We rent robots to hotels, and front desks keep asking for one that takes parcels and room-service meals up to the rooms. It's an indoor delivery robot: it rides the lift alone, hands over the order and goes back to a charging dock by the wall. Plan for 3,000 a year, each with its dock. Rental units get hard use. Trolleys hit them, guests walk into open doors, and they travel between hotels in vans, strapped upright.

It carries 15 kg in all, as two orders locked away separately: up to 10 kg in a box 220 wide, 280 deep and 220 mm high, and 5 kg in one of 220 x 280 x 150. If a guest walks off and leaves a door open, the robot must still be able to drive away. An open door has to take 100 N at its edge. It shares lifts with people, so keep it within 600 x 600 mm in plan and 1 m high, and let it turn on the spot. Robot and dock together weigh 69 kg at most. I want at least 1 m/s in corridors, ramps of 10 degrees, 20 mm gaps at lift doors and 8 mm sills. It must never drive down a staircase, and anyone must be able to stop it with one blow of the hand.

It works 12 hours on a charge, at 60 W on average. The dock takes an ordinary C13 mains lead and stands out no more than 200 mm from the wall. When a robot is dead, staff need to get the guest's order out and push the robot away. Our technician should be able to change the battery on site with hand tools.

## Design

## What the building asks of it

I allow 65 kg for the robot and 4 kg for the dock. Loaded, the robot is 80 kg, or 785 N.

- **Ramp:** 785 × sin 10° = 136 N. Rolling drag at 3% adds 24 N, so 160 N in all.
- **Ramp foot and crest:** with supports 161 mm ahead of and behind the driven wheels, the floor falls or rises about 14 mm under those wheels.
- **Open door:** 100 N at 308 mm from the hinge is 31 N m.
- **Energy:** 60 W × 12 h = 720 Wh.

## Choices that set the layout

| Question | Chosen | Rejected, and why |
|---|---|---|
| Where to drive | Two wheels on the middle line of a round base, four castors | Driven axle 160 mm further back: the nose sweeps a circle about 830 mm across |
| Wheel mounting | Driven wheels sprung, castors rigid | All rigid: the driven wheels hang 14 mm clear at a ramp foot. Sprung castors: the scan plane nods |
| Doors | Powered, swinging | Hand-closed: one left open strands the robot |
| Body | Metal frame, moulded covers | Load-bearing moulded body: hinges, gears and locks would rely on plastic, and a cracked side would mean a rebuild |

The battery lies lowest, the larger bay above it and the smaller bay on top.

## Keeping two wheels on the floor

Each wheel hangs on a 12 mm steel arm, pivoted 108 mm ahead of the axle. A coil spring presses on the arm's tail, 214 mm from the pivot. Its rate is about 1.57 N/mm and it is squeezed by 46 mm, so it gives 72 N, or 143 N at the wheel. With the weight of arm and wheel, each tyre stands with about 182 N. Travel is 15.4 mm down and 13.8 mm up; the rubber stop gives the last 0.2 mm at a crest.

The pivot is only 45 mm above the floor, so each newton of thrust adds 45/108 = 0.42 N of wheel load, and braking removes as much. At a friction of 0.6:

- pushing: 0.6 × 364 / (1 − 0.25) = 291 N
- braking: 0.6 × 364 / (1 + 0.25) = 175 N, against 136 N of slope

At the ramp foot each wheel still has 182 − 6.2 × 13.9 = 96 N.

A strip of hardened spring steel, 50 × 2 mm, ties the arms and steadies the body sideways. It resists a height difference with about 4 N/mm at the wheel, less than the coil's 6.2, so each wheel still follows its own floor. At 3 mm thick it would give about 13 N/mm and overrule the coils.

## Torque, and what holds it

Motors inside the wheels need no gearbox to hum in a corridor at night. Each gives 5 N m steadily and 12 N m at peak. At 135 rpm a 170 mm tyre runs at 1.2 m/s. The ramp asks 160 × 0.085 / 2 = 6.8 N m of each: above the steady rating, so only for short ramps.

For a sill of 8 mm, a 63 mm castor needs 0.89 of its load as push. With some 210 N on the front pair that is 188 N, against 282 N from the motors at peak. Two 6003 bearings carry each wheel on a fixed hollow axle, and the motor leads leave through it.

## Doors that guests bump into

A 6 rpm worm motor turns each door through 17, 42 and 17 teeth, so 1:1, and swings it 100 degrees in 3 s or slightly more. At 1.5 N m the door's edge pushes with only 4.9 N. A clutch slips at 2 N m when someone forces the door.

Opened too far, the door stops with a lug of its lower knuckle on a steel screw head. The knuckle's 6 × 54 mm leaf then sees 97 MPa at its first screw hole, and about double at the hole's edge, against the 240 MPa yield of 6061-T6. A solenoid bolt locks each door, and a sensor must see the striker before the door counts as locked. No wire crosses a door's hinge.

## Seeing floors, people and stairs

The main scanner looks through a 20 mm slot round the front of the base. Three risers carry the cargo frame, all behind the slot's V-shaped back wall, so none stands in its 270 degree view. Two scanners sit in side pods, and a depth camera at the waist.

For stairs, a sensor under the cap looks down at 35 degrees and covers the floor from 0.6 m ahead of the castors. Braking at 1.9 m/s² from 1.2 m/s takes 0.38 m plus the delay. Four drop sensors guard turning and docking at creeping speed.

## Materials and processes at 3,000 a year

This volume pays for moulds and die-casting dies, but not for stamping tools for large plates.

| Pieces | Material | Process | What it asks of the shape |
|---|---|---|---|
| Covers, liners, door skins | ABS | Injection moulding | About 3 mm walls, draft, few slides |
| Dock housing | ABS V0 | Injection moulding | Two halves |
| Bezel, brow, light band, stop cover | PC | Injection moulding | Draw in one direction; side pins only for the stop cover's hinge |
| Chassis, deck, bay plates, arms, brackets | S235 | Laser cut, bent where needed | Threads in thick plate, mostly clinch nuts in thin |
| Twist beam | Spring steel | Laser cut from hardened strip | Flat |
| Wheel hubs and covers | A380 | Die casting, seats turned | Bearing seats turned in one chucking with the fit between hub and cover |
| Axles | C45 | Turned, milled, ground | Bearing seats in one set-up |
| Uprights | 6063-T6 | Sawn slotted profile | Tapped ends |
| Knuckles, pivot forks | 6061-T6 | Own extrusions, sawn | Constant section |
| Door gears | Sintered steel | Pressed, sintered | Timing dots pressed in |

Bought in: motors, castors, bearings, computers, sensors, locks, charger and a 25.6 V, 30 Ah lithium iron phosphate pack.

## Cables, assembly and field service

The base is built upward: chassis, castors, wheel arms, battery tray, deck with its electronics, then the two bays. The body's covers follow, then liners and doors, then the base's covers. The battery goes in last, through the rear hatch. Power and network cables climb behind the liners, tied to the cargo floor and to both bay roofs.

On site the hatch pulls off with its four ball studs. Three plugs and one strap free the battery. The brake release is behind the same hatch. Behind the rear panel, held by four screws, a knob for each door lifts its bolt without power.

## Check against the brief

| Target | Verdict |
|---|---|
| 600 × 600 mm, 1 m high, turns on the spot | Met: 508 mm across the bumpers, just under 600 mm on the larger base; 990 mm high |
| 69 kg with dock | Estimated at 64 kg as drawn. Missed with the changes below: a 40 Ah pack adds 2.3 kg and a chassis plate for the larger base about 3 kg, before motors and brakes. Some steel plates must become aluminium; to be weighed |
| 15 kg, two locked orders, box sizes | Met. Way in 242 mm wide at the floor; bays 335 mm deep, and about 246 and 175 mm high at the back |
| 100 N on an open door | Leaf met at 97 MPa, against 240. Missed by the robot, which can tip over until its castors stand wider; stop, screws, bush and the robot's lean to be tested |
| Drives away after a door is left open | Met: the motor shuts the door in about 3 s |
| 1 m/s | Met: 1.2 m/s |
| 10 degree ramps | Short ramps only, until the motors are rated 7.5 N m, a tenth over the need; motor heating, and braking on polished floors, to be tested |
| 20 mm gaps, 8 mm sills | Gap met: a castor sinks 1.6 mm. Sill to be tested, loaded |
| 12 hours at 60 W | Met when new: 768 Wh gives 12.8 h. Aged to 80% it gives 10.2 h: it must grow to 40 Ah, which then still holds 819 Wh, or 12 h with 8 W to spare for holding the brakes off; ageing and brake current to be tested |
| No stairs | To be tested on dark and shiny floors |
| Stop with one blow | Met from behind on level floor: a hinged paddle over the stop button, 0.4 m up at the rear. Missed on a ramp, where the robot creeps on until it has brakes. Missed from the front, 1.1 m away over the cap: a second button must stand proud on the cap beside the screen, where there is height for it, its reach to be tested |
| Dock within 200 mm, C13 lead | Met: 168 mm with its contacts sprung out; C14 inlet |
| Dead robot: order out, push away | Order out: met, with a screwdriver; once the bolt is up, 2 / 0.308 = 6.5 N at the door's edge slips the clutch. Pushing: met on level floor, against 24 N of drag, while the pack can still feed the brake release; missed once its protection has cut out. The release must work by hand, without current |
| Battery change on site | Met: two strap screws, then the 180 × 95 mm pack slides out through a 300 × 178 mm hatch, which the 40 Ah pack must pass too |
| Van transport, trolley knocks | To be tested, once the frame has lashing points; without them straps bear on the 3 mm covers |
| Rides the lift alone, hands over, returns to the dock | Not shown. Screen, card reader, radio and docking beacon are drawn; a link to the lift's control isn't, and hangs on which lifts the hotels have |

Weak spots; I accept only the third and fourth:

- There is no friction brake. Stopped on a ramp, the robot creeps against its shorted windings, so it must not park there. Each wheel needs a spring-applied brake of well over 136 × 0.085 / 2 = 5.8 N m, freed by the same hand release.
- The castors stand only 188 mm apart sideways. A push at the cap leans the body by an estimated 1 degree. One side lifts at (785 − 364) × 0.094 = 40 N m, or 26 N m when empty, and 100 N at the top of the upper door gives 88 N m, which can tip it over. Castors and wheels must stand wider apart, on a base just under 600 mm: with some 330 mm between the castors a side still lifts, but the empty robot goes over only at about 638 × 0.165 = 105 N m.
- The bays are wider than their way in, because the door's buffer and stop stand slightly above the liner's floor.
- The base covers come off only on the bench, so work on tyres and drive boards happens there.
- The dock's foot screws end about 2 mm from the wall plane. A thicker skirting board holds the dock off the wall, so it needs spacers behind its shoulders before release; the 200 mm limit allows a board of up to 200 − 168 + 2 = 34 mm.

These changes aren't in the model that follows, and all five steps hold up its release:

1. Fit brakes, motors and hand release together.
2. Work out the width of castors and wheels together, then test for tipping, empty too.
3. Wire the second stop button.
4. Add lashing points to the frame, spacers to the dock, and a link to the hotels' lifts.
5. Find the larger pack, lighten the plates, and weigh it all.

design.py (build123d, millimetres) builds the pieces and their assembly, and ends with product, the parts list, where each made piece names the folder of its shop programs. Its other words: bodies: what moves as one, the first standing still; joins: how the copies of a body hold; joints: a tree, each at 0 in the pose drawn; stops: copies that meet at the end of a range; couples: gears, screws, belts and cables; followers: pushed along until they touch; rolls: how it runs on the floor; springs: their two ends; cables: drawn only; order: each copy with the way it comes from, and how far; show: about six seconds of the product at work; along: threaded on before the wire is fixed; carries: the load of its use; yearly: how many are made in a year; spec: the ratings, loads, sizes and flows of such a product; drives: what moves each axis; tools: tool points with their payload; harnesses: wires and cables with their ends, holds and runs, cut to length. Part 1 of 5:

FILE: design.py
"""Hotel delivery robot at its charging dock. z is up, the front faces -y, the robot's left is +x."""
import math
from functools import cache

from build123d import *


# ---------------------------------------------------------------- common sizes
WALL = 3  # moulded covers
THIN = 2.5  # liners and inner mouldings
DRAFT = 1
SEAM = 0.3
SIDES = (1, -1)
FAR = 600  # past every face of a piece
BOSS_D, PILOT_D = 7.5, 2.8  # for tapping screws 3.5 x 13
BOSSES = {3.5: (BOSS_D, PILOT_D), 4.2: (8.4, 3.4)}  # boss and pilot, by the size of the screw
LEAD_HOLE_D, GATE_HOLE_D = 9, 6  # the sprues of large covers are drilled out
CLEAR = {2: 2.4, 3: 3.4, 3.5: 4, 4: 4.5, 4.2: 4.6, 5: 5.5, 6: 6.6, 8: 9}
CLINCH, SUNK = {3: 4.2, 4: 5.4, 6: 8.7}, {3: 6.8, 5: 11.2}  # holes of self-clinching nuts, and countersinks for ISO 10642

# ---------------------------------------------------------------- base, outside
DRUM_R, DRUM_Z0, DRUM_Z1 = 252, 55, 262
NECK_R, NECK_Z, NECK_EDGE_R = 233, 357, 3
SKIRT_R, SKIRT_Z0, SKIRT_RIM_R = 243, 25, 231
STRIPE_Z, STRIPE_H, STRIPE_T = 70, 13, 2
SLOT_Z0, SLOT_Z1, SLOT_END_Y, SLOT_BEVEL = 319, 339, 47, (4.5, 2)
SHOULDER_Z = 308  # seam between the front shell and the slot floor
SLOT_APEX_Y, SLOT_APEX_W = -150, 30  # the V wall behind the scanner
HATCH_W, HATCH_Z0, HATCH_Z1, HATCH_R = 300, 121, 299, 18
HATCH_EAR_Y, HATCH_BOSS_Y, HATCH_GROMMET_HOLE = 184, 187, 8
HATCH_STUDS = [(s * 138, z) for s in SIDES for z in (155, 272)]
WINDOW_W, WINDOW_H, WINDOW_Z = 138, 28, 172
BUTTON_Z, BUTTON_D = 138, 16
CONTACT_ZS, CONTACT_W, CONTACT_H, CONTACT_T = (108, 88), 32, 8, 0.8
PAD_W, PAD_Y, PAD_BLEND = 94, 240, 38  # flat on the shoulder under the stop cover, and the slope of its flanks
DISH_W, DISH_H, DISH_DEPTH = 66, 28, 5

# ---------------------------------------------------------------- body, outside
# height, half width, depth to the front, depth to the rear, fullness (2 is a circle, 9 nearly square)
BODY_ROWS = [
    (356, 233, 233, 233, 2), (376, 231, 225, 229, 2.1), (400, 227, 214, 222, 2.35), (430, 221, 202, 213, 2.75),
    (470, 212, 191, 202, 3.5), (520, 201, 184, 191, 4.8), (580, 192, 181, 182, 6.5), (652, 189, 180, 179, 8),
    (730, 193, 180, 181, 8.2), (810, 199, 181, 185, 8), (890, 205, 182, 189, 7.8), (970, 211, 183, 193, 7.6),
]
TURNS = [q + a for q in (90, 180, 270, 360) for a in (0, 10, 20, 29, 36, 41, 45, 49, 54, 61, 70, 80)]
BODY_Z0 = 358
BAND_Z, BAND_H, BAND_DEPTH, BAND_PROUD, BAND_WALL = 652, 24, 3, 1.5, 2
BAND_Z0, BAND_Z1 = BAND_Z - BAND_H / 2, BAND_Z + BAND_H / 2
BAND_END_X, WAIST_ROW = 156, [row[0] for row in BODY_ROWS].index(BAND_Z)
BEZEL_W, BEZEL_H, BEZEL_FLAT, BEZEL_Y, LENS_D = 90, 42, 30, -184, 14
PEG_X, PEG_D, PEG_HOLE_D, FRONT_TAIL_X = 35, 3.2, 6, BEZEL_W / 2 + 3
DOOR_X, JAMB_X, DOOR_GAP, DOOR_R = 166.5, 169, 2, 10
JAMB_ROOM = 1.2  # behind the left jamb, where the upper door's edge swings past
DOOR_ZS = [(375, BAND_Z0 - DOOR_GAP), (BAND_Z1 + DOOR_GAP, 884)]
BROW_W, BROW_Z0, BROW_Y, BROW_LAND, BROW_BACK_Y = 138, 882, -187, 4, -179
BROW_PORT = [(-181, 12, 887.7, 895.5), (BROW_Y, 18, 883.5, 895.7)]  # y, width, bottom and top of the open port for the floor sensor's nose
REAR_W, REAR_Z0, REAR_Z1, REAR_ROOT_Y, REAR_TAPER = 310, 443, 959, 170, 8
REAR_TOP_Y, REAR_LEAN, REAR_EDGE_R = 197, 3.6, 2.5
REAR_FIELD_W, REAR_FIELD_H, REAR_FIELD_Z = 272, 460, 703
REAR_OPEN_X, REAR_OPEN_Z = 140, 458  # opening behind the rear panel
REAR_CHAMFER, REAR_SCREWS = 14, [(205, 472), (193, 900)]  # y and z of the screws in each flank
STOP_W0, STOP_W1, STOP_Z1, STOP_R = PAD_W, 62, 437, 16
STOP_HINGE_Y, STOP_HINGE_Z, STOP_EAR_W, STOP_PIN_D, STOP_SEAT_D = 235.5, 432.5, 16, 3, 2.92
STOP_RIM_Y, STOP_BUTTON_Z, STOP_BUTTON_H = 228.5, 404, 20
STOP_BACK_Y, STOP_PUSH, STOP_STROKE = STOP_HINGE_Y - 4.5, 6.25, 3  # a blow swings the cover in until the button bottoms in its switch
STOP_RELIEF = 9  # the housing's rim lies so many degrees back, which is 1.3 mm more at the button
STOP_SCREWS = [(s * 26, 392) for s in SIDES]

POD_Y, POD_Z = -15, 830  # centre of the pod's round end
POD_EDGE_R = 2.5
POD_ROWS = [(189, 72), (205, 60), (213, 52), (223, 48), (247, 46)]  # x, half width
POD_FACE_X, POD_SHOULDER_Z, POD_SLOPE, POD_TILT = POD_ROWS[-1][0], 874, 38, 16
SLIT_X0, SLIT_X1, SLIT_Z = 224, 243, 859
POD_LENS_W, POD_LENS_H, POD_LENS_UP = 78, 22, 30
POD_SCREWS = [(223, POD_Y - 37.5, 867), (223, POD_Y + 37.5, 876), (207, POD_Y, 787)]

RIM_Z, RIM_SLOPE, RIM_H, RIM_OUT = 957, 13, 6, 1.5
CAP_RIM = (210, 182, 194, 7.7)  # half width, front, rear, fullness
CAP_TOP = (126, 108, 148, 14)
CAP_TURN = 20  # where the ridge leaves the outline
RIM_KINK_Y, RIDGE_Y, RIDGE_Z = 70, 50, 990
SCREEN_SLOPE, CROWN_SLOPE = 16, 5
SCREEN_Y, SCREEN_W, SCREEN_H, SCREEN_T = -27, 229, 146, 8
PICTURE_W, PICTURE_H = 217, 136  # 10.1 inch, 16:10
DISC_Y, DISC_D = 114, 58
READER_AT, READER_SIZE = (162, -12), (40, 50)
GRILLE_X, GRILLE_Y, GRILLE_PITCH = 156, 121, 8

DOCK_W, DOCK_Z0, DOCK_Z1, DOCK_R = 272, 6, 402, 45
DOCK_Y0, DOCK_SPLIT_Y, DOCK_Y1 = 292, 348, 406
DOCK_LEDGE_Z, DOCK_SCOOP = 218, 30
DOCK_WALL_Y, DOCK_STEP_X, DOCK_STEP_Z = 414, 76, 205  # its shoulders bear on the wall, above the skirting board
DOCK_VENT, DOCK_VENT_ZS = (24, 3), range(186, 215, 7)
DOCK_KEYHOLES = [(s * 108, 305) for s in SIDES]  # for two wall screws of 4 mm
DOCK_NOSE_W, DOCK_NOSE_H, DOCK_NOSE_Y = 140, 56, 264
DOCK_BUFFER_H, DOCK_BUFFERS = 15, [(s * 56, sum(CONTACT_ZS) / 2) for s in SIDES]  # they stop the robot 2 mm past its place
INLET_Z = 125

# ---------------------------------------------------------------- chassis and running gear
CASTOR_D, CASTOR_W, CASTOR_H, CASTOR_TRAIL, CASTOR_PITCH = 63, 22, 85, 20, 45
CASTORS = [(s * 94, t * 161) for t in (-1, 1) for s in SIDES]
PLATE_R = 236
CHASSIS_Z, CHASSIS_T = CASTOR_H, 8
CHASSIS_TOP = CHASSIS_Z + CHASSIS_T
DECK_Z, DECK_T = 236, 5
DECK_TOP = DECK_Z + DECK_T
NOTCH_X, NOTCH_Y = 26, 196  # cable ways at both ends of the chassis, and behind the deck
LOW_TABS = [(s * x, y) for s in SIDES for x, y in ((46, 222), (180, 140))]  # of the rear shell; the front one's are mirrored
HIGH_TABS = [(s * 190, 126) for s in SIDES]
TAB_W = 12
SLOT_FLOOR_SCREWS = [(s * x, y) for s in SIDES for x, y in ((58, -150), (165, -64))]
SLOT_FLOOR_FOOT_Z = DECK_TOP + 60
SLOT_ROOF_SCREWS = [(s * x, y) for s in SIDES for x, y in ((166, -92), (170, -30))]
LIDAR_Y, LIDAR_W, LIDAR_PITCH, LIDAR_MOUNT_T = -190, 60, 44, 10
LIDAR_MOUNT_SCREWS = [(s * 39, LIDAR_Y) for s in SIDES]
POST_D, POST_CHAMFER, POST_THREAD_L, POST_THREADS, RISER_THREADS = 20, 0.5, 18, (8, 8), (8, 5)
POSTS = [(s * 142, t * 145) for s in SIDES for t in SIDES]
RISERS = [(0, -112), (166, 130), (-166, 130)]

WHEEL_D, WHEEL_W, WHEEL_X = 170, 45, 190
AXLE_Z = WHEEL_D / 2
HUB_R, HUB_TAPER, HUB_BORE, HUB_Z0, HUB_Z1, HUB_SCREW_R = 69, 0.6, 126, -18, 22, 66
BEARING_BORE, BEARING_D, BEARING_W, BEARING_ZS = 17, 35, 10, (-20, 8)  # 6003
AXLE_SEAT_D, WAVE_WASHER_H = BEARING_BORE - 0.01, 0.6  # g6: the outer rings turn and are tight, the inner rings slide on
ENCODER_BORE, ENCODER_D, ENCODER_ZS, ENCODER_PEGS = 42, 54, (-15.5, -10.6), [(28, s * 6) for s in SIDES]
AXLE_D, AXLE_END_D, AXLE_FLATS, AXLE_BORE, AXLE_END_Z, AXLE_HOLE_Z = 20, 16, 13, 8.5, -44, -3
AXLE_BORE_L, AXLE_HOLE_D, HUB_THREAD_L, HUB_HOLE_D = 46, 8, 8, 3.2
KEY_W, KEY_L, KEY_DEPTH, KEY_Z = 4, 10, 2.5, -2  # DIN 6885 A
ARM_X, ARM_T, EDGE_THREAD_L = 157, 12, 11.5
ARM_DROOP, ARM_RISE = 8, 7.5
# The pivot lies low, so that a newton of thrust moves only 0.4 N between the wheel and the castors.
PIVOT_Y, PIVOT_Z, PIVOT_TUBE_D, PIVOT_TUBE_L, PIVOT_BORE, PIVOT_CHAMFER = -108, 45, 18, 27.8, 12, 0.4
PIVOT_D, FORK_W, FORK_L, FORK_GAP, FORK_BASE, FORK_PAD_H = 10, 50, 26, 30.2, 14, 21  # the milled gap leaves 0.4 to tube and bushes
FORK_SCREW_X, FORK_PIN_X, FORK_PIN_D, FORK_PIN_L = 9, 20, 3, 16
CLAMP_H, CLAMP_PITCH, AXLE_SLOT = 20, 32, 13.4
SPRING_Y, SPRING_D, SPRING_WIRE, SPRING_COILS, SEAT_T, SEAT_H = 106, 32, 2.8, 16, 3, 11
TAIL_Z0, TAIL_Z1, BUFFER_Y, BUFFER_H = 48.5, 66, -140, 8
SPRING_L, SPRING_FREE_L = DECK_Z - TAIL_Z1 - 2 * SEAT_T, 210
# A twist beam of hardened and tempered strip (C75S, 42 to 46 HRC) ties the arms and steadies the body; it is softer than the coil springs, so each wheel follows its own floor
BEAM_Y, BEAM_L, BEAM_W, BEAM_T, BEAM_PITCH, BEAM_THREAD_L = -55, 329, 50, 2, 32, 14
BEAM_SEAT_Z = PIVOT_Z + BEAM_T / 2
GUIDE_D, GUIDE_L, GUIDE_THREADS = 16, 109, (6, 4)

# The tray holds the battery above the hatch's sill, between two straps with foam pads; with the rear strap off, it slides out through the hatch.
BATTERY, BATTERY_Z, TRAY_T, TRAY_LEG_W, TRAY_END_Y = (180, 270, 95), HATCH_Z0 + 2, 2, 124, 161
PAD_SIZE, PAD_R, PAD_T, PAD_GAP = (46, 44), 4, 5, 3.5  # foam, squeezed by 30%
STRAP_W, STRAP_T, STRAP_LIP, STRAP_Z = 70, 2.5, 15, CHASSIS_TOP + TRAY_T
STRAP_Y = BATTERY[1] / 2 + PAD_GAP + STRAP_T
STRAP_SCREWS, TRAY_SCREWS = ([(s * x, t * (TRAY_END_Y - 8)) for t in SIDES for s in SIDES] for x in (25, 50))
# Stairs: from 1.2 m/s the loaded robot stops in 0.42 m. The floor sensor behind the brow watches the floor from 0.6 to 1.5 m ahead of the castors,
# and the pods' scanners sweep it ahead and behind. The four drop sensors, 71 mm outside the castors, guard turning and docking, at 0.3 m/s at most.
DROP_SENSORS, DROP_SENSOR_L, DROP_SENSOR_H = [(s * 70, t * 212) for t in (-1, 1) for s in SIDES], 34, 10
FLOOR_SENSOR, FLOOR_SENSOR_AT, FLOOR_SENSOR_TILT, FLOOR_SENSOR_PITCH = (27, 12, 5), (-177, 894), 35, 21
SENSOR_NOSE, SENSOR_NOSE_UP, SENSOR_EYE_D, SENSOR_EYE_PITCH = (11, 4.5, 8), 1.5, 3, 5  # emitter and receiver each have their own glass in it, with a barrier between them
SENSOR_FOOT_SCREWS = [(s * 9, -115) for s in SIDES]
CLIP_OUT, DECK_CLIP_XS, FLOOR_CLIP_XS = 6, (50, 110, -110), (-48, -60, 88, -88)
POWER_SWITCH_L = 24
FLOOR_LIGHT_Y = 156
RECEIVER_PITCH, RECEIVER_T = 36, 4
DECK_HOLES, GROMMET_HOLE = [(112, 62), (-112, 62), (-78, -178)], 30
COMPUTER_AT, COMPUTER = (0, -5), (130, 130, 42)
FAN_AT, FAN_PITCH = (108, -106), 50
BOARD_T, BOARD_R, BOARD_HOLE_D, BOARD_LIFT, BOARD_MARGIN = 1.6, 3, 3.2, 8, 5
POWER_BOARD, DRIVER_BOARD, MOTION_BOARD, DOOR_BOARD = (150, 80), (70, 112), (96, 64), (150, 76)
POWER_AT, DRIVER_ATS, MOTION_AT, DOOR_BOARD_AT = (0, 150), [(172, 2), (-172, 2)], (-112, -104), (0, 104)

# ---------------------------------------------------------------- bays and door drives
FLOOR_Z, FLOOR_T = 373.5, 4
FLOOR_TOP = FLOOR_Z + FLOOR_T
SHEET, BRACKET_T, STRIKER_T = 2.5, 1.5, 2
ROOF_TOPS = [z1 + 19 for _, z1 in DOOR_ZS]
SHELF_GAP = 30
SHELF_TOP = ROOF_TOPS[0] + SHELF_GAP + SHEET
BAY_FLOORS = [FLOOR_TOP, SHELF_TOP]
BAY_W, BAY_L, BAY_HS, BAY_R, BAY_BACK_R, BAY_DRAFT = 303, 335, (252, 181), 16, 11, 0.55  # at the mouth
RUNNER_H = 1.5  # the liners slide out over the hinge bushes
UPRIGHT, UPRIGHT_X, UPRIGHT_YS = 20, 165, (-115, 100)
FRAME_Y = UPRIGHT_YS[0] - UPRIGHT / 2  # front face of the frame
SURROUND_X = 175.5
MOUTH_Y = FRAME_Y - WALL - THIN
PANEL_Y, PANEL_X0, PANEL_X1, PANEL_MARGIN = -164, -146, 131, 13  # the doors' inner panels
HINGE, DOOR_BUFFER = (142, -162), (-136.5, PANEL_Y + 7.5)
KNUCKLE_H, KNUCKLE_R, KNUCKLE_T, KNUCKLE_DROP, KNUCKLE_SCREW_XS = 54, 8, 6, 2, (72, 96, 120)
KNUCKLE_SCREW_Z, PANEL_SCREW_XS = KNUCKLE_H / 2, [(-120,), (-120, -55, 10)]  # the shallow upper door is screwed to a box along its rib
LUG_L, LUG_T, LUG_TURN, DOOR_STOP_D = 28, 8, 32, 10  # the open door stops with this lug of its knuckle on the head of an M6 screw in a clinch nut
LOCK_X, LOCK_Y, LOCK_TRAVEL = -100, -147, 7
# A door counts as locked when the latch sensor sees the striker (the last 4 mm) and the lock's contact finds the bolt down, which there it is only in its window.
LATCH_AT, LATCH_D, LATCH_PITCH, LATCH_ZS = (LOCK_X + 23, LOCK_Y + 5), 8, 1, (-18, 8)
RELEASE_AT, RELEASE_PITCH, CORD_Z = (-122, 157), 18, 11.5
LOW_FLANGE_X, TOP_FLANGE_X = 194, 191.5  # outer faces that the side shells are pegged to
SIDE_PEGS = [(LOW_FLANGE_X, y, 398) for y in (-30, 60)] + [(TOP_FLANGE_X, y, 880) for y in (-80, 62)]
SIDE_PEG_D, SIDE_PEG_HOLE_D, SIDE_TAB_H = 4.4, 4.8, 14
SIDE_PEG_SLOTS = [(0, 3.2), (1.6, 3.2), (0, 0), (1.6, 0)]  # how much wider and higher each hole is: the upper front peg alone sets the shell's place
LOW_BACK_Y, TOP_BACK_Y = 198, 181  # outer faces of the rear flanges
SHELF_POSTS = [(s * UPRIGHT_X, t * 45) for s in SIDES for t in SIDES]
MODULE, PINION_TEETH, IDLER_TEETH, GEAR_W, GEAR_DROP, BACKLASH = 1, 17, 42, 6, 13, 0.1
TRAIN_TURN, DOOR_SWING = 108, 100
GEAR_SPAN = MODULE * (PINION_TEETH + IDLER_TEETH) / 2
SHAFT_D, SHAFT_FLAT, D_PLAY = 6, 2.5, 0.06
PIN_D, PIN_FLAT, PIN_L, JOURNAL_D, JOURNAL_L, BUSH_D, BUSH_L = 8, 3, 69, 6, 5, 8, 4
PINION_HUB_D, PINION_L, PINION_DROP, PINION_LEAD, STUB_L = 12.5, 16.8, 3.2, 0.7, 6
PINION_ROOM = 0.9  # between the lower door pinion's teeth and the surround
# The train is timed on the bench, dot to dot at both meshes: the cam then holds the shut switch, and the door pinion's flat stands as in the shut door.
DOT_D, DOT_DEPTH, PINION_DOT_R, IDLER_DOT_R = 1.2, 0.3, 7.4, 18.2
STUD_D, STUD_SEAT_D, STUD_THREAD_L, IDLER_BORE = 8, 6, 6, 10
CLUTCH_D, CLUTCH_BORE, CLUTCH_W = 11, 9.5, 7
CAM_T, CAM_GAP, CAM_DISC_R, CAM_R, CAM_NOSE_R = 3.5, 0.5, 11.5, 18, 7
SWITCH_TURNS, SWITCH_HOLE_D = (58, 58 + DOOR_SWING), 2.2  # the end switches slow the door for its last 13 degrees
LOCK_SCREWS = [(LOCK_X + s * 8, -117) for s in SIDES]
CAMERA_Y, CAMERA_PITCH, CAMERA_FOOT_SCREWS = -158, 44, [(s * 16, -112) for s in SIDES]
SIDE_LIDAR_Z, SIDE_LIDAR_PITCH, POD_LIGHT_Z = 838, 43, 884
TIE_XS, TIE_DROP = (-88, -40, 0, 40, 88), 18
TABLET_AT, TABLET, TABLET_PITCH = (0, -46), (116, 80, 22), 130
SPEAKERS, SPEAKER_PITCH = [(s * 126, 126) for s in SIDES], 33
FOOT_T, FOOT_SCREWS = 3, [(s * 70, 70) for s in SIDES]
CAP_SCREWS = [(s * 92, y) for s in SIDES for y in (-80, 22)]
CAP_FOOT_Z = ROOF_TOPS[1] + 30
READER_Z, READER_T, READER_SCREWS = 938, 3, [(READER_AT[0] - 12, READER_AT[1] + s * 20) for s in SIDES]
DOCK_SEAT_Y = 316
DOCK_SCREWS = [(s * 112, z) for s in SIDES for z in (40, 195, 350)]
CHARGER_SCREWS = [(x, z) for x in (-95, 45) for z in (225, 285)]


# ================================================================ shared shapes
def tan(degrees):
    return math.tan(math.radians(degrees))


def polar(radius, degrees, centre=(0, 0)):
    return centre[0] + radius * math.cos(math.radians(degrees)), centre[1] + radius * math.sin(math.radians(degrees))


def grid(centre, dx, dy):
    return [(centre[0] + s * dx / 2, centre[1] + t * dy / 2) for s in SIDES for t in SIDES]


def facing(y, way=1):
    """A plane across the robot at y that looks to the rear (1) or the front (-1); its second axis is up."""
    return Plane((0, y, 0), x_dir=(-way, 0, 0), z_dir=(0, way, 0))


def block(x0=-FAR, x1=FAR, y0=-FAR, y1=FAR, z0=-FAR, z1=2 * FAR):
    (x0, x1), (y0, y1), (z0, z1) = sorted((x0, x1)), sorted((y0, y1)), sorted((z0, z1))
    return Solid.make_box(x1 - x0, y1 - y0, z1 - z0, Plane((x0, y0, z0)))


def rod(at, way, d, length, draft=0):
    """A cylinder from a point along a direction; with draft it grows on its way."""
    plane = Plane(at, z_dir=way)
    return Solid.make_cone(d / 2, d / 2 + length * tan(draft), length, plane) if draft else Solid.make_cylinder(d / 2, length, plane)


def outline(corners):
    """A face through corners (x, y) or (x, y, radius)."""
    if sum(a[0] * b[1] - a[1] * b[0] for a, b in zip(corners, [*corners[1:], corners[0]])) < 0:
        corners = corners[::-1]
    with BuildSketch() as sketch:
        Polygon(*[c[:2] for c in corners], align=None)
        for x, y, radius in (c for c in corners if len(c) == 3 and c[2]):
            fillet(sketch.vertices().sort_by_distance((x, y, 0))[0], radius)
    return sketch.sketch.face()


def both_sides(corners):
    """A right half outline, listed from one end to the other, and its mirror image."""
    return [*corners, *[(-c[0], *c[1:]) for c in reversed(corners) if c[0]]]


def oblong(w, h, radius=0, at=(0, 0)):
    return [(at[0] + s * w / 2, at[1] + t * h / 2, radius) for s, t in ((1, -1), (1, 1), (-1, 1), (-1, -1))]


def prism(plane, corners, depth, taper=0):
    with BuildPart() as part:
        with BuildSketch(plane):
            add(outline(corners))
        extrude(amount=depth, taper=taper)
    return part.part.solid()


def across(corners, x0=-FAR, x1=FAR):
    """A side profile (y, z) drawn across the robot."""
    return prism(Plane.YZ.offset(x0), corners, x1 - x0)


def spun(corners):
    """A profile (radius, z) revolved about z."""
    with BuildPart() as part:
        with BuildSketch(Plane.XZ):
            add(outline(corners))
        revolve(axis=Axis.Z)
    return part.part.solid()


def squircle(turn, half, front, rear, fullness):
    """The point of a body section at an angle from +x."""
    c, s = polar(1, turn)
    k = (abs(c) ** fullness + abs(s) ** fullness) ** (-1 / fullness)
    return half * k * c, (rear if s > 0 else front) * k * s


def skin_point(row, turn, inset):
    def at(k, t):
        z, *section = BODY_ROWS[min(max(k, 0), len(BODY_ROWS) - 1)]
        return Vector(*squircle(t, *section), z)

    along, up = at(row, turn + 0.5) - at(row, turn - 0.5), at(row + 1, turn) - at(row - 1, turn)
    out = Vector(along.Y, -along.X, 0).normalized()
    return at(row, turn) - out * inset * math.hypot(1, up.dot(out) / up.Z)


def skin_section(row, inset):
    return Wire([Edge.make_spline([skin_point(row, t, inset) for t in TURNS], periodic=True, parameters=[*TURNS, TURNS[0] + 360])])


@cache
def skin(inset=0):
    """The cargo body as one solid, from its round foot to its square top, or the room a wall leaves inside it."""
    return Solid.make_loft([skin_section(row, inset) for row in range(len(BODY_ROWS))])


def waist(inset, z0, z1):
    """The body's section at the light band, drawn straight up."""
    return Solid.extrude(Face(skin_section(WAIST_ROW, inset)).translate((0, 0, z0 - BAND_Z)), (0, 0, z1 - z0))


def skin_depth(z, x=None, y=None):
    """How far the skin lies from the middle: to the front at x, or to the side at y."""
    low, high = next((a, b) for a, b in zip(BODY_ROWS, BODY_ROWS[1:]) if z <= b[0])
    half, front, _, n = (a + (b - a) * (z - low[0]) / (high[0] - low[0]) for a, b in zip(low[1:], high[1:]))
    return front * (1 - abs(x / half) ** n) ** (1 / n) if y is None else half * (1 - abs(y / front) ** n) ** (1 / n)


def drum_radius(z):
    return DRUM_R - (DRUM_R - NECK_R) * max(z - DRUM_Z1, 0) / (NECK_Z - DRUM_Z1)


@cache
def drum(inset=0, z0=DRUM_Z0 - 10, z1=NECK_Z + 10):
    """The base as one solid."""
    return spun([(0, z0), (DRUM_R - inset, z0), (DRUM_R - inset, DRUM_Z1), (drum_radius(z1) - inset, z1), (0, z1)])


def rim_height(y):
    return RIM_Z - max(RIM_KINK_Y - y, 0) * tan(RIM_SLOPE)


def above_rim():
    return across([(y, rim_height(y) - SEAM) for y in (-300, RIM_KINK_Y, 300)] + [(300, 1100), (-300, 1100)])


def crown_height(y):
    return RIDGE_Z - abs(y - RIDGE_Y) * tan(SCREEN_SLOPE if y < RIDGE_Y else CROWN_SLOPE)


@cache
def cap_body(inset=0, below=0):
    """The cap as one solid: a rim, and facets that rise to the screen plane in front and to the crown behind."""
    turns = sorted(t % 360 for t in TURNS)
    rear = [t for t in turns if CAP_TURN <= t <= 180 - CAP_TURN]
    front = [t for t in turns if t >= 180 - CAP_TURN] + [t + 360 for t in turns if t <= CAP_TURN]

    def ring(plan, ridge_y, grow, height, narrowing=0):
        half, ahead, behind, n = plan
        edges = []
        for part in (front, rear):
            points = [squircle(t, half + grow, ahead + grow, behind + grow, n) for t in part]
            points[0], points[-1] = (points[0][0], ridge_y), (points[-1][0], ridge_y)
            edges.append(Edge.make_spline([Vector(x * (1 - narrowing * (RIM_Z - rim_height(y)) / half), y, height(y)) for x, y in points], parameters=part))
        return edges

    flare = (BODY_ROWS[-1][1] - BODY_ROWS[-2][1]) / (BODY_ROWS[-1][0] - BODY_ROWS[-2][0])
    rings = [ring(CAP_RIM, RIM_KINK_Y, RIM_OUT - inset * 0.8 + below * tan(3), lambda y: rim_height(y) - below, flare),
             ring(CAP_RIM, RIM_KINK_Y, RIM_OUT - inset * 0.8 - (RIM_H - inset * 0.7) * tan(3), lambda y: rim_height(y) + RIM_H - inset * 0.7, flare),
             ring(CAP_TOP, RIDGE_Y, -inset * 0.2, lambda y: crown_height(y) - inset)]
    faces = [Face.make_surface_from_curves(a, b) for low, high in zip(rings, rings[1:]) for a, b in zip(low, high)]
    faces += [Face(Wire([edge, Edge.make_line(edge @ 1, edge @ 0)])) for edge in (*rings[0], *rings[-1])]
    return Solid(Shell(faces)).fix()


SCREEN_PLANE = Plane(Location((0, SCREEN_Y, crown_height(SCREEN_Y)), (SCREEN_SLOPE, 0, 0)))
POD_PLANE = Plane(Location((POD_FACE_X, POD_Y, POD_SHOULDER_Z)) * Rot(POD_TILT, 0, 0) * Rot(0, -POD_SLOPE, 0) * Plane.YZ.location)
POD_LENS_AT = (POD_LENS_UP * 0.22, POD_LENS_UP)


@cache
def pod_body(inset=0):
    """The left pod as one solid: a U that flares into the body, under a slope that follows the cap's rim."""
    with BuildPart() as part:
        for x, half in POD_ROWS:
            with BuildSketch(Plane.YZ.offset(x - inset * (x in (POD_ROWS[0][0], POD_FACE_X)))):
                with Locations((POD_Y, POD_Z + 100)):
                    SlotCenterToCenter(200, 2 * (half - inset), rotation=90)
        loft(ruled=True)
        split(bisect_by=POD_PLANE.offset(-inset), keep=Keep.BOTTOM)
        fillet(part.faces().sort_by(Axis.X)[-1].edges().sort_by(Axis.Z)[-1], 10 - inset)
        if not inset:  # face, shoulder and slope are rounded into the flank
            front = [f for f in part.faces() if f.center().X > POD_ROWS[1][0] and f.center().Z > POD_Z and abs(f.center().Y - POD_Y) < 15]
            fillet([e for f in front for e in f.edges() if e.geom_type != GeomType.LINE or abs((e % 0).Y) < 0.9], POD_EDGE_R)
    return part.part.solid()


def rear_plane(inset=0):
    return Plane(Location((0, REAR_TOP_Y - inset, RIM_Z), (REAR_LEAN, 0, 0)) * facing(0).location)


@cache
def rear_body(inset=0):
    """The raised rear panel as one solid, with its sunken field."""
    with BuildPart() as part:
        for y in (REAR_ROOT_Y, REAR_ROOT_Y + 65):
            less = inset + (y - REAR_ROOT_Y) * tan(REAR_TAPER)
            x, z, cut = REAR_W / 2 - less, REAR_Z0 + less, REAR_CHAMFER - 0.6 * inset
            with BuildSketch(facing(y)):
                add(outline(both_sides([(x - cut, z, 5 - inset), (x, z + cut, 5 - inset), (x, REAR_Z1 - less, 5 - inset)])))
        loft(ruled=True)
        split(bisect_by=rear_plane(inset), keep=Keep.BOTTOM)
        if not inset:
            fillet(part.faces().filter_by(rear_plane())[0].edges(), REAR_EDGE_R)
        field = oblong(REAR_FIELD_W + 2 * inset, REAR_FIELD_H + 2 * inset, 4 + inset, (0, REAR_FIELD_Z - RIM_Z))
        add(prism(rear_plane(inset - 0.5), field, -3, 30), mode=Mode.SUBTRACT)
    return part.part.solid()


def rear_seat(y):
    """The x of the spot face for a screw in the rear panel's flank."""
    return REAR_W / 2 - (y - REAR_ROOT_Y) * tan(REAR_TAPER) - 0.7


def rear_screw_holes(side):
    return [rod((side * rear_seat(y), y, z), (side, 0, 0), BOSS_D, 40) + rod((side * rear_seat(y), y, z), (-side, 0, 0), CLEAR[3.5], WALL) for y, z in REAR_SCREWS]


def stop_outline(inset=0):
    return both_sides([(STOP_W0 / 2 - inset * 1.2, BODY_Z0 + inset, max(5 - inset, 1.5)), (STOP_W1 / 2 - inset * 0.8, STOP_Z1 - inset, STOP_R - inset)])


def bezel_outline(grow=0):
    corners = [(BEZEL_FLAT / 2, BEZEL_H / 2 + grow, 40), (BEZEL_W / 2 + grow, BAND_H / 2 + grow * 0.7, 4 + grow)]
    return both_sides([(x, BAND_Z - z, r) for x, z, r in corners] + [(x, BAND_Z + z, r) for x, z, r in reversed(corners)])


def brow_outline(grow=0):
    return both_sides([(BROW_W / 2 - 9 + grow * 0.7, BROW_Z0 - grow, 4 + grow), (BROW_W / 2 + 5 + grow, BROW_Z0 + 32)])


def hatch_outline(grow=0):
    return oblong(HATCH_W + 2 * grow, HATCH_Z1 - HATCH_Z0 + 2 * grow, HATCH_R + grow, (0, (HATCH_Z0 + HATCH_Z1) / 2))


def dock_slab(way, face_y, inset):
    corners = both_sides([(DOCK_W / 2 - inset, DOCK_Z0 + inset, 14 - inset), (DOCK_W / 2 - inset, DOCK_Z1 - inset, DOCK_R - inset)])
    with BuildPart() as slab:
        add(prism(facing(DOCK_SPLIT_Y, way), corners, abs(face_y - DOCK_SPLIT_Y) - inset, DRAFT))
        fillet(slab.faces().sort_by(Axis.Y)[-(way > 0)].edges(), 9 - inset)
    return slab.part.solid()


@cache
def dock_body(way, inset=0):
    """The front (-1) or rear (1) half of the dock as one solid."""
    with BuildPart() as part:
        add(dock_slab(way, DOCK_Y1 if way > 0 else DOCK_Y0, inset))
        if way > 0:  # the shoulders; the vents breathe between them
            for s in SIDES:
                add(dock_slab(way, DOCK_WALL_Y, inset) & prism(facing(DOCK_Y1 - 20), oblong(200, 300, 0, (s * (DOCK_STEP_X + inset + 100), DOCK_STEP_Z + inset + 150)), 40, 15))
        if way < 0:  # the hollow that the robot's sensors recognise, and the nose for the electrodes
            radius = (DOCK_SCOOP ** 2 + (DOCK_W / 2 - 12) ** 2) / (2 * DOCK_SCOOP)
            scoop = rod((0, DOCK_Y0 + DOCK_SCOOP - radius, DOCK_LEDGE_Z - 20), (0, 0, 1), 2 * (radius + inset), 250)
            add(scoop & across([(DOCK_Y0 - 10, DOCK_LEDGE_Z - 2 - inset), (DOCK_SPLIT_Y, DOCK_LEDGE_Z + 10 - inset), (DOCK_SPLIT_Y, 440), (DOCK_Y0 - 10, 440)]), mode=Mode.SUBTRACT)
            nose = oblong(DOCK_NOSE_W - 2 * inset, DOCK_NOSE_H - 2 * inset, 12 - inset, (0, sum(CONTACT_ZS) / 2))
            add(prism(facing(DOCK_Y0 + 5, -1), nose, DOCK_Y0 + 5 - DOCK_NOSE_Y - inset, 5))
    return part.part.solid()


# ================================================================ base covers
def shell_tab(x, y, z, rising=False):
    """A level tab inside the rear shell, slotted so that it slides onto its screw."""
    plan = prism(Plane.XY.offset(z - 1), [(x - TAB_W / 2, y - 6, 2), (x + TAB_W / 2, y - 6, 2), (x + TAB_W / 2 + 3, y + 70), (x - TAB_W / 2 - 3, y + 70)], WALL + 2)
    with BuildPart() as tab:
        add(plan)
        seat, root = PLATE_R + 2, DRUM_R - WALL / 2
        add(spun([(0, z), (seat, z), (root, z - 0.3), (root, z + WALL + 0.3), (seat, z + WALL), (0, z + WALL)]), mode=Mode.INTERSECT)
        if rising:  # draft beyond the screw's seat
            add(across([(y + 5, z + 1), (y + 70, z + 1), (y + 70, z + WALL + 1), (y + 5, z + WALL)]) & plan & drum(WALL / 2))
        with BuildSketch(Plane.XY.offset(z)):
            with Locations((x, y - 10)):
                SlotCenterToCenter(20, CLEAR[5], rotation=90)
        extrude(amount=WALL, mode=Mode.SUBTRACT)
    return tab.part


def base_half(top, edge_r=0):
    """What both base shells share, lying to the rear: the wall, its tabs and the hole for the bumper's lead."""
    with BuildPart() as half:
        add(drum(0, DRUM_Z0, top))
        if edge_r:
            fillet(half.edges().sort_by(Axis.Z)[-1], edge_r)
        add(drum(WALL), mode=Mode.SUBTRACT)
        add(block(y0=SEAM), mode=Mode.INTERSECT)
        add([shell_tab(x, y, CHASSIS_Z - WALL) for x, y in LOW_TABS] + [shell_tab(x, y, DECK_TOP, rising=True) for x, y in HIGH_TABS])
        add(rod((0, DRUM_R - 10, STRIPE_Z), (0, 1, 0), 7, 20), mode=Mode.SUBTRACT)
    return half.part


def make_front_shell():
    with BuildPart() as shell:
        add(base_half(SHOULDER_Z - SEAM).mirror(Plane.XZ))
    return shell.part


def shoulder_pad(inset=0):
    """The flat under the stop cover, whose flanks run out into the shoulder."""
    half, depth = PAD_W / 2 + 2 - inset / 3, 26
    plan = both_sides([(half, PAD_Y - inset, 8 - inset), (half + depth / tan(PAD_BLEND), PAD_Y - inset - depth)])
    corners = oblong(2 * PAD_W, NECK_Z - SHOULDER_Z - 2 * inset, 0, (0, (NECK_Z + SHOULDER_Z) / 2))
    return prism(facing(PAD_Y - depth), corners, depth + 1, DRAFT * 0.6) & prism(Plane.XY, plan, FAR)


def hatch_ear(x, z, inset=0):
    """A pocket at the edge of the hatch opening, whose floor takes the grommet for a ball stud."""
    side = math.copysign(1, x)
    x0, x1 = x - side * (9 + 3 * inset), side * (HATCH_W / 2 + WALL + 0.6 - inset)
    return prism(facing(HATCH_EAR_Y + 30, -1), oblong(abs(x1 - x0), 20 + 6 * inset, 0, ((x0 + x1) / 2, z)), 30 + WALL - inset, 2)


def slot_end():
    radius = (SLOT_Z1 - SLOT_Z0) / 2 - 0.5
    return across([(-5, SLOT_Z0 - 1), (SLOT_END_Y, SLOT_Z0, radius), (SLOT_END_Y, SLOT_Z1, radius), (-5, SLOT_Z1 + 1)])


def finger_dish(grow=0):
    """Open at the top, so that a finger gets under the stop cover."""
    floor = oblong(DISH_W + 2 * grow, 2 * (DISH_H + grow), 6 + grow, (0, NECK_Z))
    return prism(facing(PAD_Y - DISH_DEPTH - grow), floor, DISH_DEPTH + grow + 1, -20)


def make_rear_shell():
    with BuildPart() as shell:
        add(base_half(NECK_Z, NECK_EDGE_R))
        add(slot_end(), mode=Mode.SUBTRACT)
        shoulder = shell.faces().filter_by(GeomType.CONE).sort_by(SortBy.AREA)[-2:].sort_by(lambda face: face.bounding_box().max.X)[-1]
        chamfer(shoulder.edges().filter_by_position(Axis.Z, SLOT_Z0 - 2, SLOT_Z1 + 2), *SLOT_BEVEL, reference=shoulder)
        add(shoulder_pad() - drum(WALL - SEAM))
        add(shoulder_pad(WALL), mode=Mode.SUBTRACT)
        add(finger_dish(THIN) & shoulder_pad())
        add(finger_dish(), mode=Mode.SUBTRACT)
        add(prism(facing(150), hatch_outline(SEAM * 2), 120), mode=Mode.SUBTRACT)
        for x, z in HATCH_STUDS:
            add((hatch_ear(x, z) - hatch_ear(x, z, WALL)) & drum(WALL / 2))
            add(rod((x, HATCH_EAR_Y + 1, z), (0, -1, 0), HATCH_GROMMET_HOLE, 5), mode=Mode.SUBTRACT)
        for z in CONTACT_ZS:  # a flat and two slots for each charging contact
            add(block(-CONTACT_W, CONTACT_W, DRUM_R - 0.6, FAR, z - CONTACT_H / 2 - 1, z + CONTACT_H / 2 + 1), mode=Mode.SUBTRACT)
            for side in SIDES:
                add(block(side * (CONTACT_W / 2 - 2.6), side * (CONTACT_W / 2 + 0.1), 240, FAR, z - CONTACT_H / 2 - 0.15, z + CONTACT_H / 2 + 0.15), mode=Mode.SUBTRACT)
    return shell.part


def window_outline(grow=0):
    return oblong(WINDOW_W + 2 * grow, WINDOW_H + 2 * grow, 6 + grow, (0, WINDOW_Z))


def make_hatch():
    with BuildPart() as hatch:
        add(drum())
        add(drum(WALL), mode=Mode.SUBTRACT)
        add(prism(facing(150), hatch_outline(), 120), mode=Mode.INTERSECT)
        add((prism(facing(200), window_outline(3), 70) & drum(1)) - drum(WALL + 1))
        add(prism(facing(200), window_outline(0.2), 70) - drum(2), mode=Mode.SUBTRACT)  # rebate for the window
        add(prism(facing(200), window_outline(-4), 70), mode=Mode.SUBTRACT)
        add(rod((0, DRUM_R - 2, BUTTON_Z), (0, -1, 0), BUTTON_D + 9, 2))
        add(rod((0, DRUM_R - 0.5, BUTTON_Z), (0, 1, 0), BUTTON_D + 4, 2), mode=Mode.SUBTRACT)
        add(rod((0, 240, BUTTON_Z), (0, 1, 0), BUTTON_D + 0.2, 20), mode=Mode.SUBTRACT)  # 16 mm panel switch
        for x, z in HATCH_STUDS:
            add(rod((x, HATCH_BOSS_Y, z), (0, 1, 0), BOSS_D, 40, DRAFT) & drum(WALL / 2))
            add(rod((x, HATCH_BOSS_Y, z), (0, 1, 0), PILOT_D, 30, -DRAFT * 0.55) & drum(WALL), mode=Mode.SUBTRACT)
    return hatch.part


def make_rear_window():
    with BuildPart() as window:
        add(prism(facing(200), window_outline(), 70))
        add(drum(), mode=Mode.INTERSECT)
        add(drum(1.95), mode=Mode.SUBTRACT)
    return window.part


def make_skirt():
    top = CHASSIS_Z - WALL
    lean = (top - SKIRT_Z0) * tan(DRAFT)
    screws = [(x, way * y) for x, y in LOW_TABS for way in SIDES]
    with BuildPart() as skirt:
        add(spun([(SKIRT_RIM_R, top), (SKIRT_R, top, 4), (SKIRT_R + lean, SKIRT_Z0), (SKIRT_R + lean - WALL, SKIRT_Z0), (SKIRT_R - WALL, top - WALL, 1.5), (SKIRT_RIM_R, top - WALL)]))
        with BuildSketch(Plane.XY.offset(top)):
            with Locations(*screws):
                Circle(9)
        extrude(amount=-WALL)
        with Locations(*[(x, y, top) for x, y in screws]):
            Hole(CLEAR[5] / 2, WALL)
        add(prism(facing(-FAR), both_sides([(NOTCH_X - 1, STRIPE_Z - 9, 3), (NOTCH_X, top + 1)]), 2 * FAR), mode=Mode.SUBTRACT)  # for the leads
        add(block(-216, 216, -95, 95, top - WALL - 1) & rod((0, 0, 0), (0, 0, 1), 2 * PLATE_R, 100), mode=Mode.SUBTRACT)  # for the tyres
        add([rod((x, y, top - WALL - 1), (0, 0, 1), CASTOR_D + 2 * CASTOR_TRAIL + 1, 10) for x, y in CASTORS], mode=Mode.SUBTRACT)  # to pass the castors
    return skirt.part


def slot_plan(grow=0):
    """All that lies in front of the V wall."""
    run = 260 - SLOT_APEX_W
    return both_sides([(300, -300), (260, SLOT_APEX_Y + run + grow * 1.4), (SLOT_APEX_W, SLOT_APEX_Y + grow * 1.4, 20)])


def make_slot_floor():
    """The shoulder of the base in front, the floor of the scanner's slot, and the V wall that closes it."""
    edge = [(0, SLOT_Z0), (drum_radius(SLOT_Z0), SLOT_Z0, 7), (drum_radius(SHOULDER_Z), SHOULDER_Z), (drum_radius(SHOULDER_Z) - WALL, SHOULDER_Z),
            (drum_radius(SLOT_Z0 - WALL) - WALL, SLOT_Z0 - WALL, 4), (0, SLOT_Z0 - WALL)]
    with BuildPart() as floor:
        add(spun(edge))
        add(block(y0=-SEAM) - rod((0, 0, SLOT_Z0 - 20), (0, 0, 1), 2 * (NECK_R + 1), 50), mode=Mode.SUBTRACT)
        add(prism(Plane.XY.offset(SHOULDER_Z - 1), slot_plan(6), 20), mode=Mode.INTERSECT)
        height = SLOT_Z1 - SLOT_Z0 - SEAM
        wall = prism(Plane.XY.offset(SLOT_Z0), slot_plan(2.2), height, DRAFT) - prism(Plane.XY.offset(SLOT_Z1), slot_plan(0.4), -height - 1, DRAFT)
        add(wall & rod((0, 0, SLOT_Z0), (0, 0, 1), 2 * NECK_R, height, -DRAFT))
        add(rod((0, LIDAR_Y, SHOULDER_Z), (0, 0, 1), LIDAR_W + 2, 20), mode=Mode.SUBTRACT)
        for x, y in SLOT_FLOOR_SCREWS:  # screw wells
            add(rod((x, y, SLOT_FLOOR_FOOT_Z), (0, 0, 1), 14, SLOT_Z0 - 1 - SLOT_FLOOR_FOOT_Z, DRAFT))
            add(rod((x, y, SLOT_FLOOR_FOOT_Z + WALL), (0, 0, 1), 9.5, 30, DRAFT), mode=Mode.SUBTRACT)
            add(rod((x, y, SLOT_FLOOR_FOOT_Z), (0, 0, 1), CLEAR[4], WALL), mode=Mode.SUBTRACT)
    return floor.part


def make_slot_roof():
    edge = [(0, SLOT_Z1), (NECK_R + 1, SLOT_Z1, 5), (NECK_R + 1.3, NECK_Z), (NECK_R + 1.3 - WALL, NECK_Z), (NECK_R + 1 - WALL, SLOT_Z1 + WALL, 2), (0, SLOT_Z1 + WALL)]
    with BuildPart() as roof:
        add(spun(edge))
        add(block(y0=-SEAM) - rod((0, 0, SLOT_Z0), (0, 0, 1), 2 * (NECK_R - 4.5), 50), mode=Mode.SUBTRACT)
        add(prism(Plane.XY.offset(SLOT_Z0), slot_plan(6), 50), mode=Mode.INTERSECT)
        for x, y in SLOT_ROOF_SCREWS:  # it hangs under the cargo floor
            add(rod((x, y, FLOOR_Z), (0, 0, -1), BOSS_D, FLOOR_Z - SLOT_Z1 - 1, DRAFT / 2))
            add(rod((x, y, FLOOR_Z), (0, 0, -1), PILOT_D, 30.5), mode=Mode.SUBTRACT)
    return roof.part


# ================================================================ body covers
def shell_openings():
    """What the left shell leaves to the right one, the doors, the rear panel and the stop button."""
    return [prism(Plane.XY, [(SEAM / 2, 0), (JAMB_X, 0), (JAMB_X, -FAR), (-FAR, -FAR), (-FAR, FAR), (SEAM / 2, FAR)], 2 * FAR),
            prism(facing(100), both_sides([(0, REAR_OPEN_Z - 3), (REAR_OPEN_X, REAR_OPEN_Z, 10), (REAR_OPEN_X, 1000)]), 200),
            prism(facing(100), both_sides([(STOP_W0 / 2 + 5.5, BODY_Z0 - 20), (STOP_W1 / 2 - 0.5, STOP_Z1 - 0.5, STOP_R)]), 200)]

def pod_seat(x, y, z, inset=0):
    """A hollow post on the shell, which a boss of the pod stands on."""
    return rod((x - inset, y, z), (-1, 0, 0), 13 - 2 * inset, x - inset - skin_depth(z, y=y) + 2 + 2 * inset, DRAFT)


def side_peg(x, y, z):
    """A peg that finds its hole in the frame, and the rib that stops on the flange."""
    length = skin_depth(z, y=y) - x - WALL / 2
    return [rod((x - 5, y, z), (1, 0, 0), SIDE_PEG_D, length + 5, DRAFT * 0.6), rod((x - 5, y, z), (-1, 0, 0), SIDE_PEG_D, 2, -25),
            prism(Plane.YZ.offset(x), oblong(10, 1.5, 0, (y, z)), length, -DRAFT * 0.6)]


def side_tab(z):
    """A slotted tab that slides under a screw of the surround."""
    tip, back = UPRIGHT_X - 6, FRAME_Y - WALL
    with BuildPart() as tab:
        add(prism(Plane.XY.offset(z - SIDE_TAB_H), [(tip, MOUTH_Y), (JAMB_X, MOUTH_Y), (210, MOUTH_Y - 0.45), (210, back + 0.35), (SURROUND_X + 0.5, back), (tip, back)], 2 * SIDE_TAB_H))
        add(prism(Plane.YZ.offset(tip), oblong(20, SIDE_TAB_H, 0, (back, z)), 60, -DRAFT), mode=Mode.INTERSECT)
        with BuildSketch(facing(back, -1)):
            with Locations((UPRIGHT_X - 5, z)):
                SlotCenterToCenter(10, CLEAR[4])
        extrude(amount=THIN, mode=Mode.SUBTRACT)
    return tab.part & skin(WALL / 2)


def side_ear(y, z):
    """An ear at the edge of the rear opening, with a boss for a screw of the rear panel."""
    ear = prism(Plane.YZ.offset(REAR_OPEN_X), [(REAR_ROOT_Y, z - 5), (y + 4.3, z - 5, 4), (y + 4.3, z + 5, 4), (REAR_ROOT_Y, z + 30)], WALL, DRAFT)
    return (ear - skin(WALL / 2)) + (rod((REAR_OPEN_X, y, z), (1, 0, 0), BOSS_D, 12, -DRAFT) & rear_body(WALL))


@cache
def side_shell():
    with BuildPart() as shell:
        add(skin())
        add(skin(WALL), mode=Mode.SUBTRACT)
        add(block(z0=BODY_Z0) - shell_openings() - above_rim(), mode=Mode.INTERSECT)
        # groove for the light band
        reach = [(JAMB_X, -300), (300, -300), (300, 300), (BAND_END_X - WALL, 300), (BAND_END_X - WALL, 0), (JAMB_X, 0)]
        add((waist(WALL / 2, BAND_Z0 - THIN, BAND_Z1 + THIN) - waist(BAND_DEPTH + THIN, BAND_Z0 - 5, BAND_Z1 + 5)) & prism(Plane.XY, reach, 1000))
        add(block(BAND_END_X, z0=BAND_Z0, z1=BAND_Z1) - waist(BAND_DEPTH, BAND_Z0 - 5, BAND_Z1 + 5), mode=Mode.SUBTRACT)
        add(rod((170, 0, BAND_Z), (1, 0, 0), LEAD_HOLE_D, 30), mode=Mode.SUBTRACT)
        # under the pod: a window for scanner and light, and three posts for its screws
        add(across(oblong(60, 93, 3, (POD_Y, 854)), 170, 220), mode=Mode.SUBTRACT)
        add([pod_seat(*at) for at in POD_SCREWS])
        add([pod_seat(*at, THIN) + rod(at, (-1, 0, 0), CLEAR[3.5], 5) for at in POD_SCREWS], mode=Mode.SUBTRACT)
        # pegs locate it on the frame, tabs hold it in front, and the rear panel ties it to the other shell
        add([solid for at in SIDE_PEGS for solid in side_peg(*at)])
        add([side_tab(bay_middle(bay)) for bay in (0, 1)] + [side_ear(*at) for at in REAR_SCREWS])
        add([rod((REAR_OPEN_X, y, z), (1, 0, 0), PILOT_D, 12) for y, z in REAR_SCREWS], mode=Mode.SUBTRACT)
    return shell.part


def door_sweep():
    """The room that the upper door's hinge edge takes as it swings in behind the jamb."""
    z0, z1 = DOOR_ZS[1]
    low, high = (math.dist(HINGE, (DOOR_X, -skin_depth(z, x=DOOR_X))) + JAMB_ROOM for z in (z0, z1))
    return Solid.make_cone(low, high, z1 - z0 + JAMB_ROOM, Plane((*HINGE, z0 - JAMB_ROOM)))


def make_left_shell():
    with BuildPart() as shell:
        add(side_shell())
        add(door_sweep(), mode=Mode.SUBTRACT)
    return shell.part


def make_right_shell():
    with BuildPart() as shell:
        mirror(side_shell(), about=Plane.YZ)
    return shell.part


def bay_middle(bay):
    return BAY_FLOORS[bay] + RUNNER_H + THIN + BAY_HS[bay] / 2


def liner_screws(bay):
    return [(s * UPRIGHT_X, bay_middle(bay) + t * (BAY_HS[bay] / 2 - 40)) for s in SIDES for t in SIDES]


SURROUND_SCREWS = [(s * UPRIGHT_X, bay_middle(bay)) for bay in (0, 1) for s in SIDES]
SURROUND_GATE_X = 62  # behind the light band
STEP_X, STEP_W = -4, 228  # the threshold covers the lower lock, and ends short of the upper door's stop
SILL_Z, HEADER_Z, STEP_Z = DOOR_ZS[0][0] - DOOR_GAP, DOOR_ZS[1][1] + DOOR_GAP, SHELF_TOP - SHEET - 0.5


def surround_bars(inset=0, half=JAMB_X - SEAM, back=FRAME_Y):
    """Sill, divider, threshold and header, as they stand forward from the surround's wall."""
    lean = 150 * tan(DRAFT * 0.6)
    sill = across([(back, BODY_Z0 - inset), (back, SILL_Z - inset), (back - 150, SILL_Z - inset - lean), (back - 150, BODY_Z0 - inset)], -half, half)
    divider = across([(back, BAND_Z0 + inset), (back, BAND_Z1 - inset), (back - 150, BAND_Z1 - inset - lean), (back - 150, BAND_Z0 + inset + lean)], -half, half)
    header = across([(back, HEADER_Z - 0.5 + inset), (back, 940), (back - 150, 940), (back - 150, HEADER_Z - 0.5 + inset + lean)], -half, half)
    if not inset:  # the land round the brow
        header += prism(facing(BROW_BACK_Y, -1), brow_outline(BROW_LAND), 10, DRAFT)
    step = prism(facing(back, -1), oblong(STEP_W - 2 * inset, STEP_Z - BAND_Z - inset, 0, (STEP_X, (STEP_Z + BAND_Z - inset) / 2)), back + 159.5 - inset, DRAFT)
    return [sill & skin(inset), divider & waist(BAND_DEPTH + inset, BAND_Z0 - 5, BAND_Z1 + 5), header & skin(inset), step]


def surround_notches():
    """Ways for the door pinions, the idlers' studs, lock bolts, latch sensors and the doors' stops, open to the rear."""
    def notch(x, y, w, z0, z1):
        corners = [(x - w / 2, y - w / 2, w / 2 - 0.5), (x + w / 2, y - w / 2, w / 2 - 0.5), (x + w / 2 + 0.6, FRAME_Y + 1), (x - w / 2 - 0.6, FRAME_Y + 1)]
        return prism(Plane.XY.offset(z0), corners, z1 - z0)

    ways = ((HINGE, PINION_HUB_D + 2.5), (IDLER_AT, 13), ((LOCK_X, LOCK_Y), 11.5), (LATCH_AT, LATCH_D + 2))
    stops = ((DOOR_BUFFER, 7, SILL_Z), (DOOR_STOP, 13, SILL_Z), (DOOR_STOP, 13, STEP_Z))
    return [notch(*at, w, z - 10, z + 5) for at, w in ways for z in (BAND_Z0, HEADER_Z)] + [notch(*at, w, z - 5, z + 10) for at, w, z in stops]


def pinion_sweep():
    """A shallow hollow in the back of the divider, for the lower door pinion's teeth."""
    return rod((*HINGE, ROOF_TOPS[0] - GEAR_DROP - PINION_ROOM), (0, 0, 1), MODULE * (PINION_TEETH + 2) + 2 * PINION_ROOM, GEAR_DROP - PINION_DROP + 2 * PINION_ROOM)


def behind_brow(rise=0):
    """The room under the header, from the land round the brow to the rear."""
    top = HEADER_Z - 0.5 + rise
    under = across([(FRAME_Y + 1, BROW_Z0 - 10), (FRAME_Y + 1, top), (BROW_BACK_Y, top - 0.6), (BROW_BACK_Y, BROW_Z0 - 10)])
    return under & prism(facing(BROW_BACK_Y), brow_outline(BROW_LAND + 0.3), FRAME_Y - BROW_BACK_Y, -DRAFT * 0.6)


def brow_window():
    """The floor sensor looks out here."""
    return prism(facing(BROW_BACK_Y + 5, -1), oblong(FLOOR_SENSOR[0] + 3, 30, 2, (0, BROW_Z0 + 16)), 12, -3)


def make_surround():
    with BuildPart() as surround:
        add(block(-SURROUND_X, SURROUND_X, FRAME_Y - WALL, FRAME_Y, SILL_Z - 2, HEADER_Z + 1.5))
        for z0, z1 in ((SILL_Z - 5, BAND_Z0 + 1), (STEP_Z - 2.2, bay_middle(1) + BAY_HS[1] / 2 + WALL)):
            add(block(-BAY_W / 2 - WALL, BAY_W / 2 + WALL, z0=z0, z1=z1), mode=Mode.SUBTRACT)
        add(surround_bars())
        for room in surround_bars(THIN, JAMB_X, FRAME_Y + 1):
            add(room, mode=Mode.SUBTRACT)
        add(behind_brow(2) - behind_brow())
        add([behind_brow(), brow_window(), above_rim()], mode=Mode.SUBTRACT)
        add(surround_notches(), mode=Mode.SUBTRACT)
        add(pinion_sweep(), mode=Mode.SUBTRACT)
        add(prism(facing(-165, -1), oblong(52, 13, 3, (0, BAND_Z)), 20), mode=Mode.SUBTRACT)  # for the camera
        add([rod((s * x, -165, BAND_Z), (0, -1, 0), d, 20) for x, d in ((PEG_X, PEG_HOLE_D), (FRONT_TAIL_X, LEAD_HOLE_D)) for s in SIDES], mode=Mode.SUBTRACT)
        add(rod((SURROUND_GATE_X, BAND_FLOOR_Y - 1, BAND_Z), (0, 1, 0), GATE_HOLE_D, 5), mode=Mode.SUBTRACT)
        add([rod((x, FRAME_Y, z), (0, -1, 0), CLEAR[4], WALL) for x, z in SURROUND_SCREWS + liner_screws(0) + liner_screws(1)], mode=Mode.SUBTRACT)
    return surround.part


def make_rear_panel():
    with BuildPart() as panel:
        add(rear_body())
        add(rear_body(WALL), mode=Mode.SUBTRACT)
        add(skin(-2 * SEAM), mode=Mode.SUBTRACT)
        add([hole for side in SIDES for hole in rear_screw_holes(side)], mode=Mode.SUBTRACT)
    return panel.part


def cap_screen_room(grow=0):
    """The pocket for the touchscreen, with upright walls."""
    length = SCREEN_H * math.cos(math.radians(SCREEN_SLOPE))
    with BuildPart() as room:
        add(prism(Plane.XY.offset(RIDGE_Z), oblong(SCREEN_W + 2.4 + 2 * grow, length + 2.4 + 2 * grow, 5 + grow, (0, SCREEN_Y)), -70, DRAFT))
        split(bisect_by=SCREEN_PLANE.offset(-SCREEN_T - grow), keep=Keep.TOP)
    return room.part.solid()


CAP_GATE = SCREEN_PLANE.from_local_coords((0, SCREEN_H / 2 - 10, -SCREEN_T - THIN / 2))  # under the screen
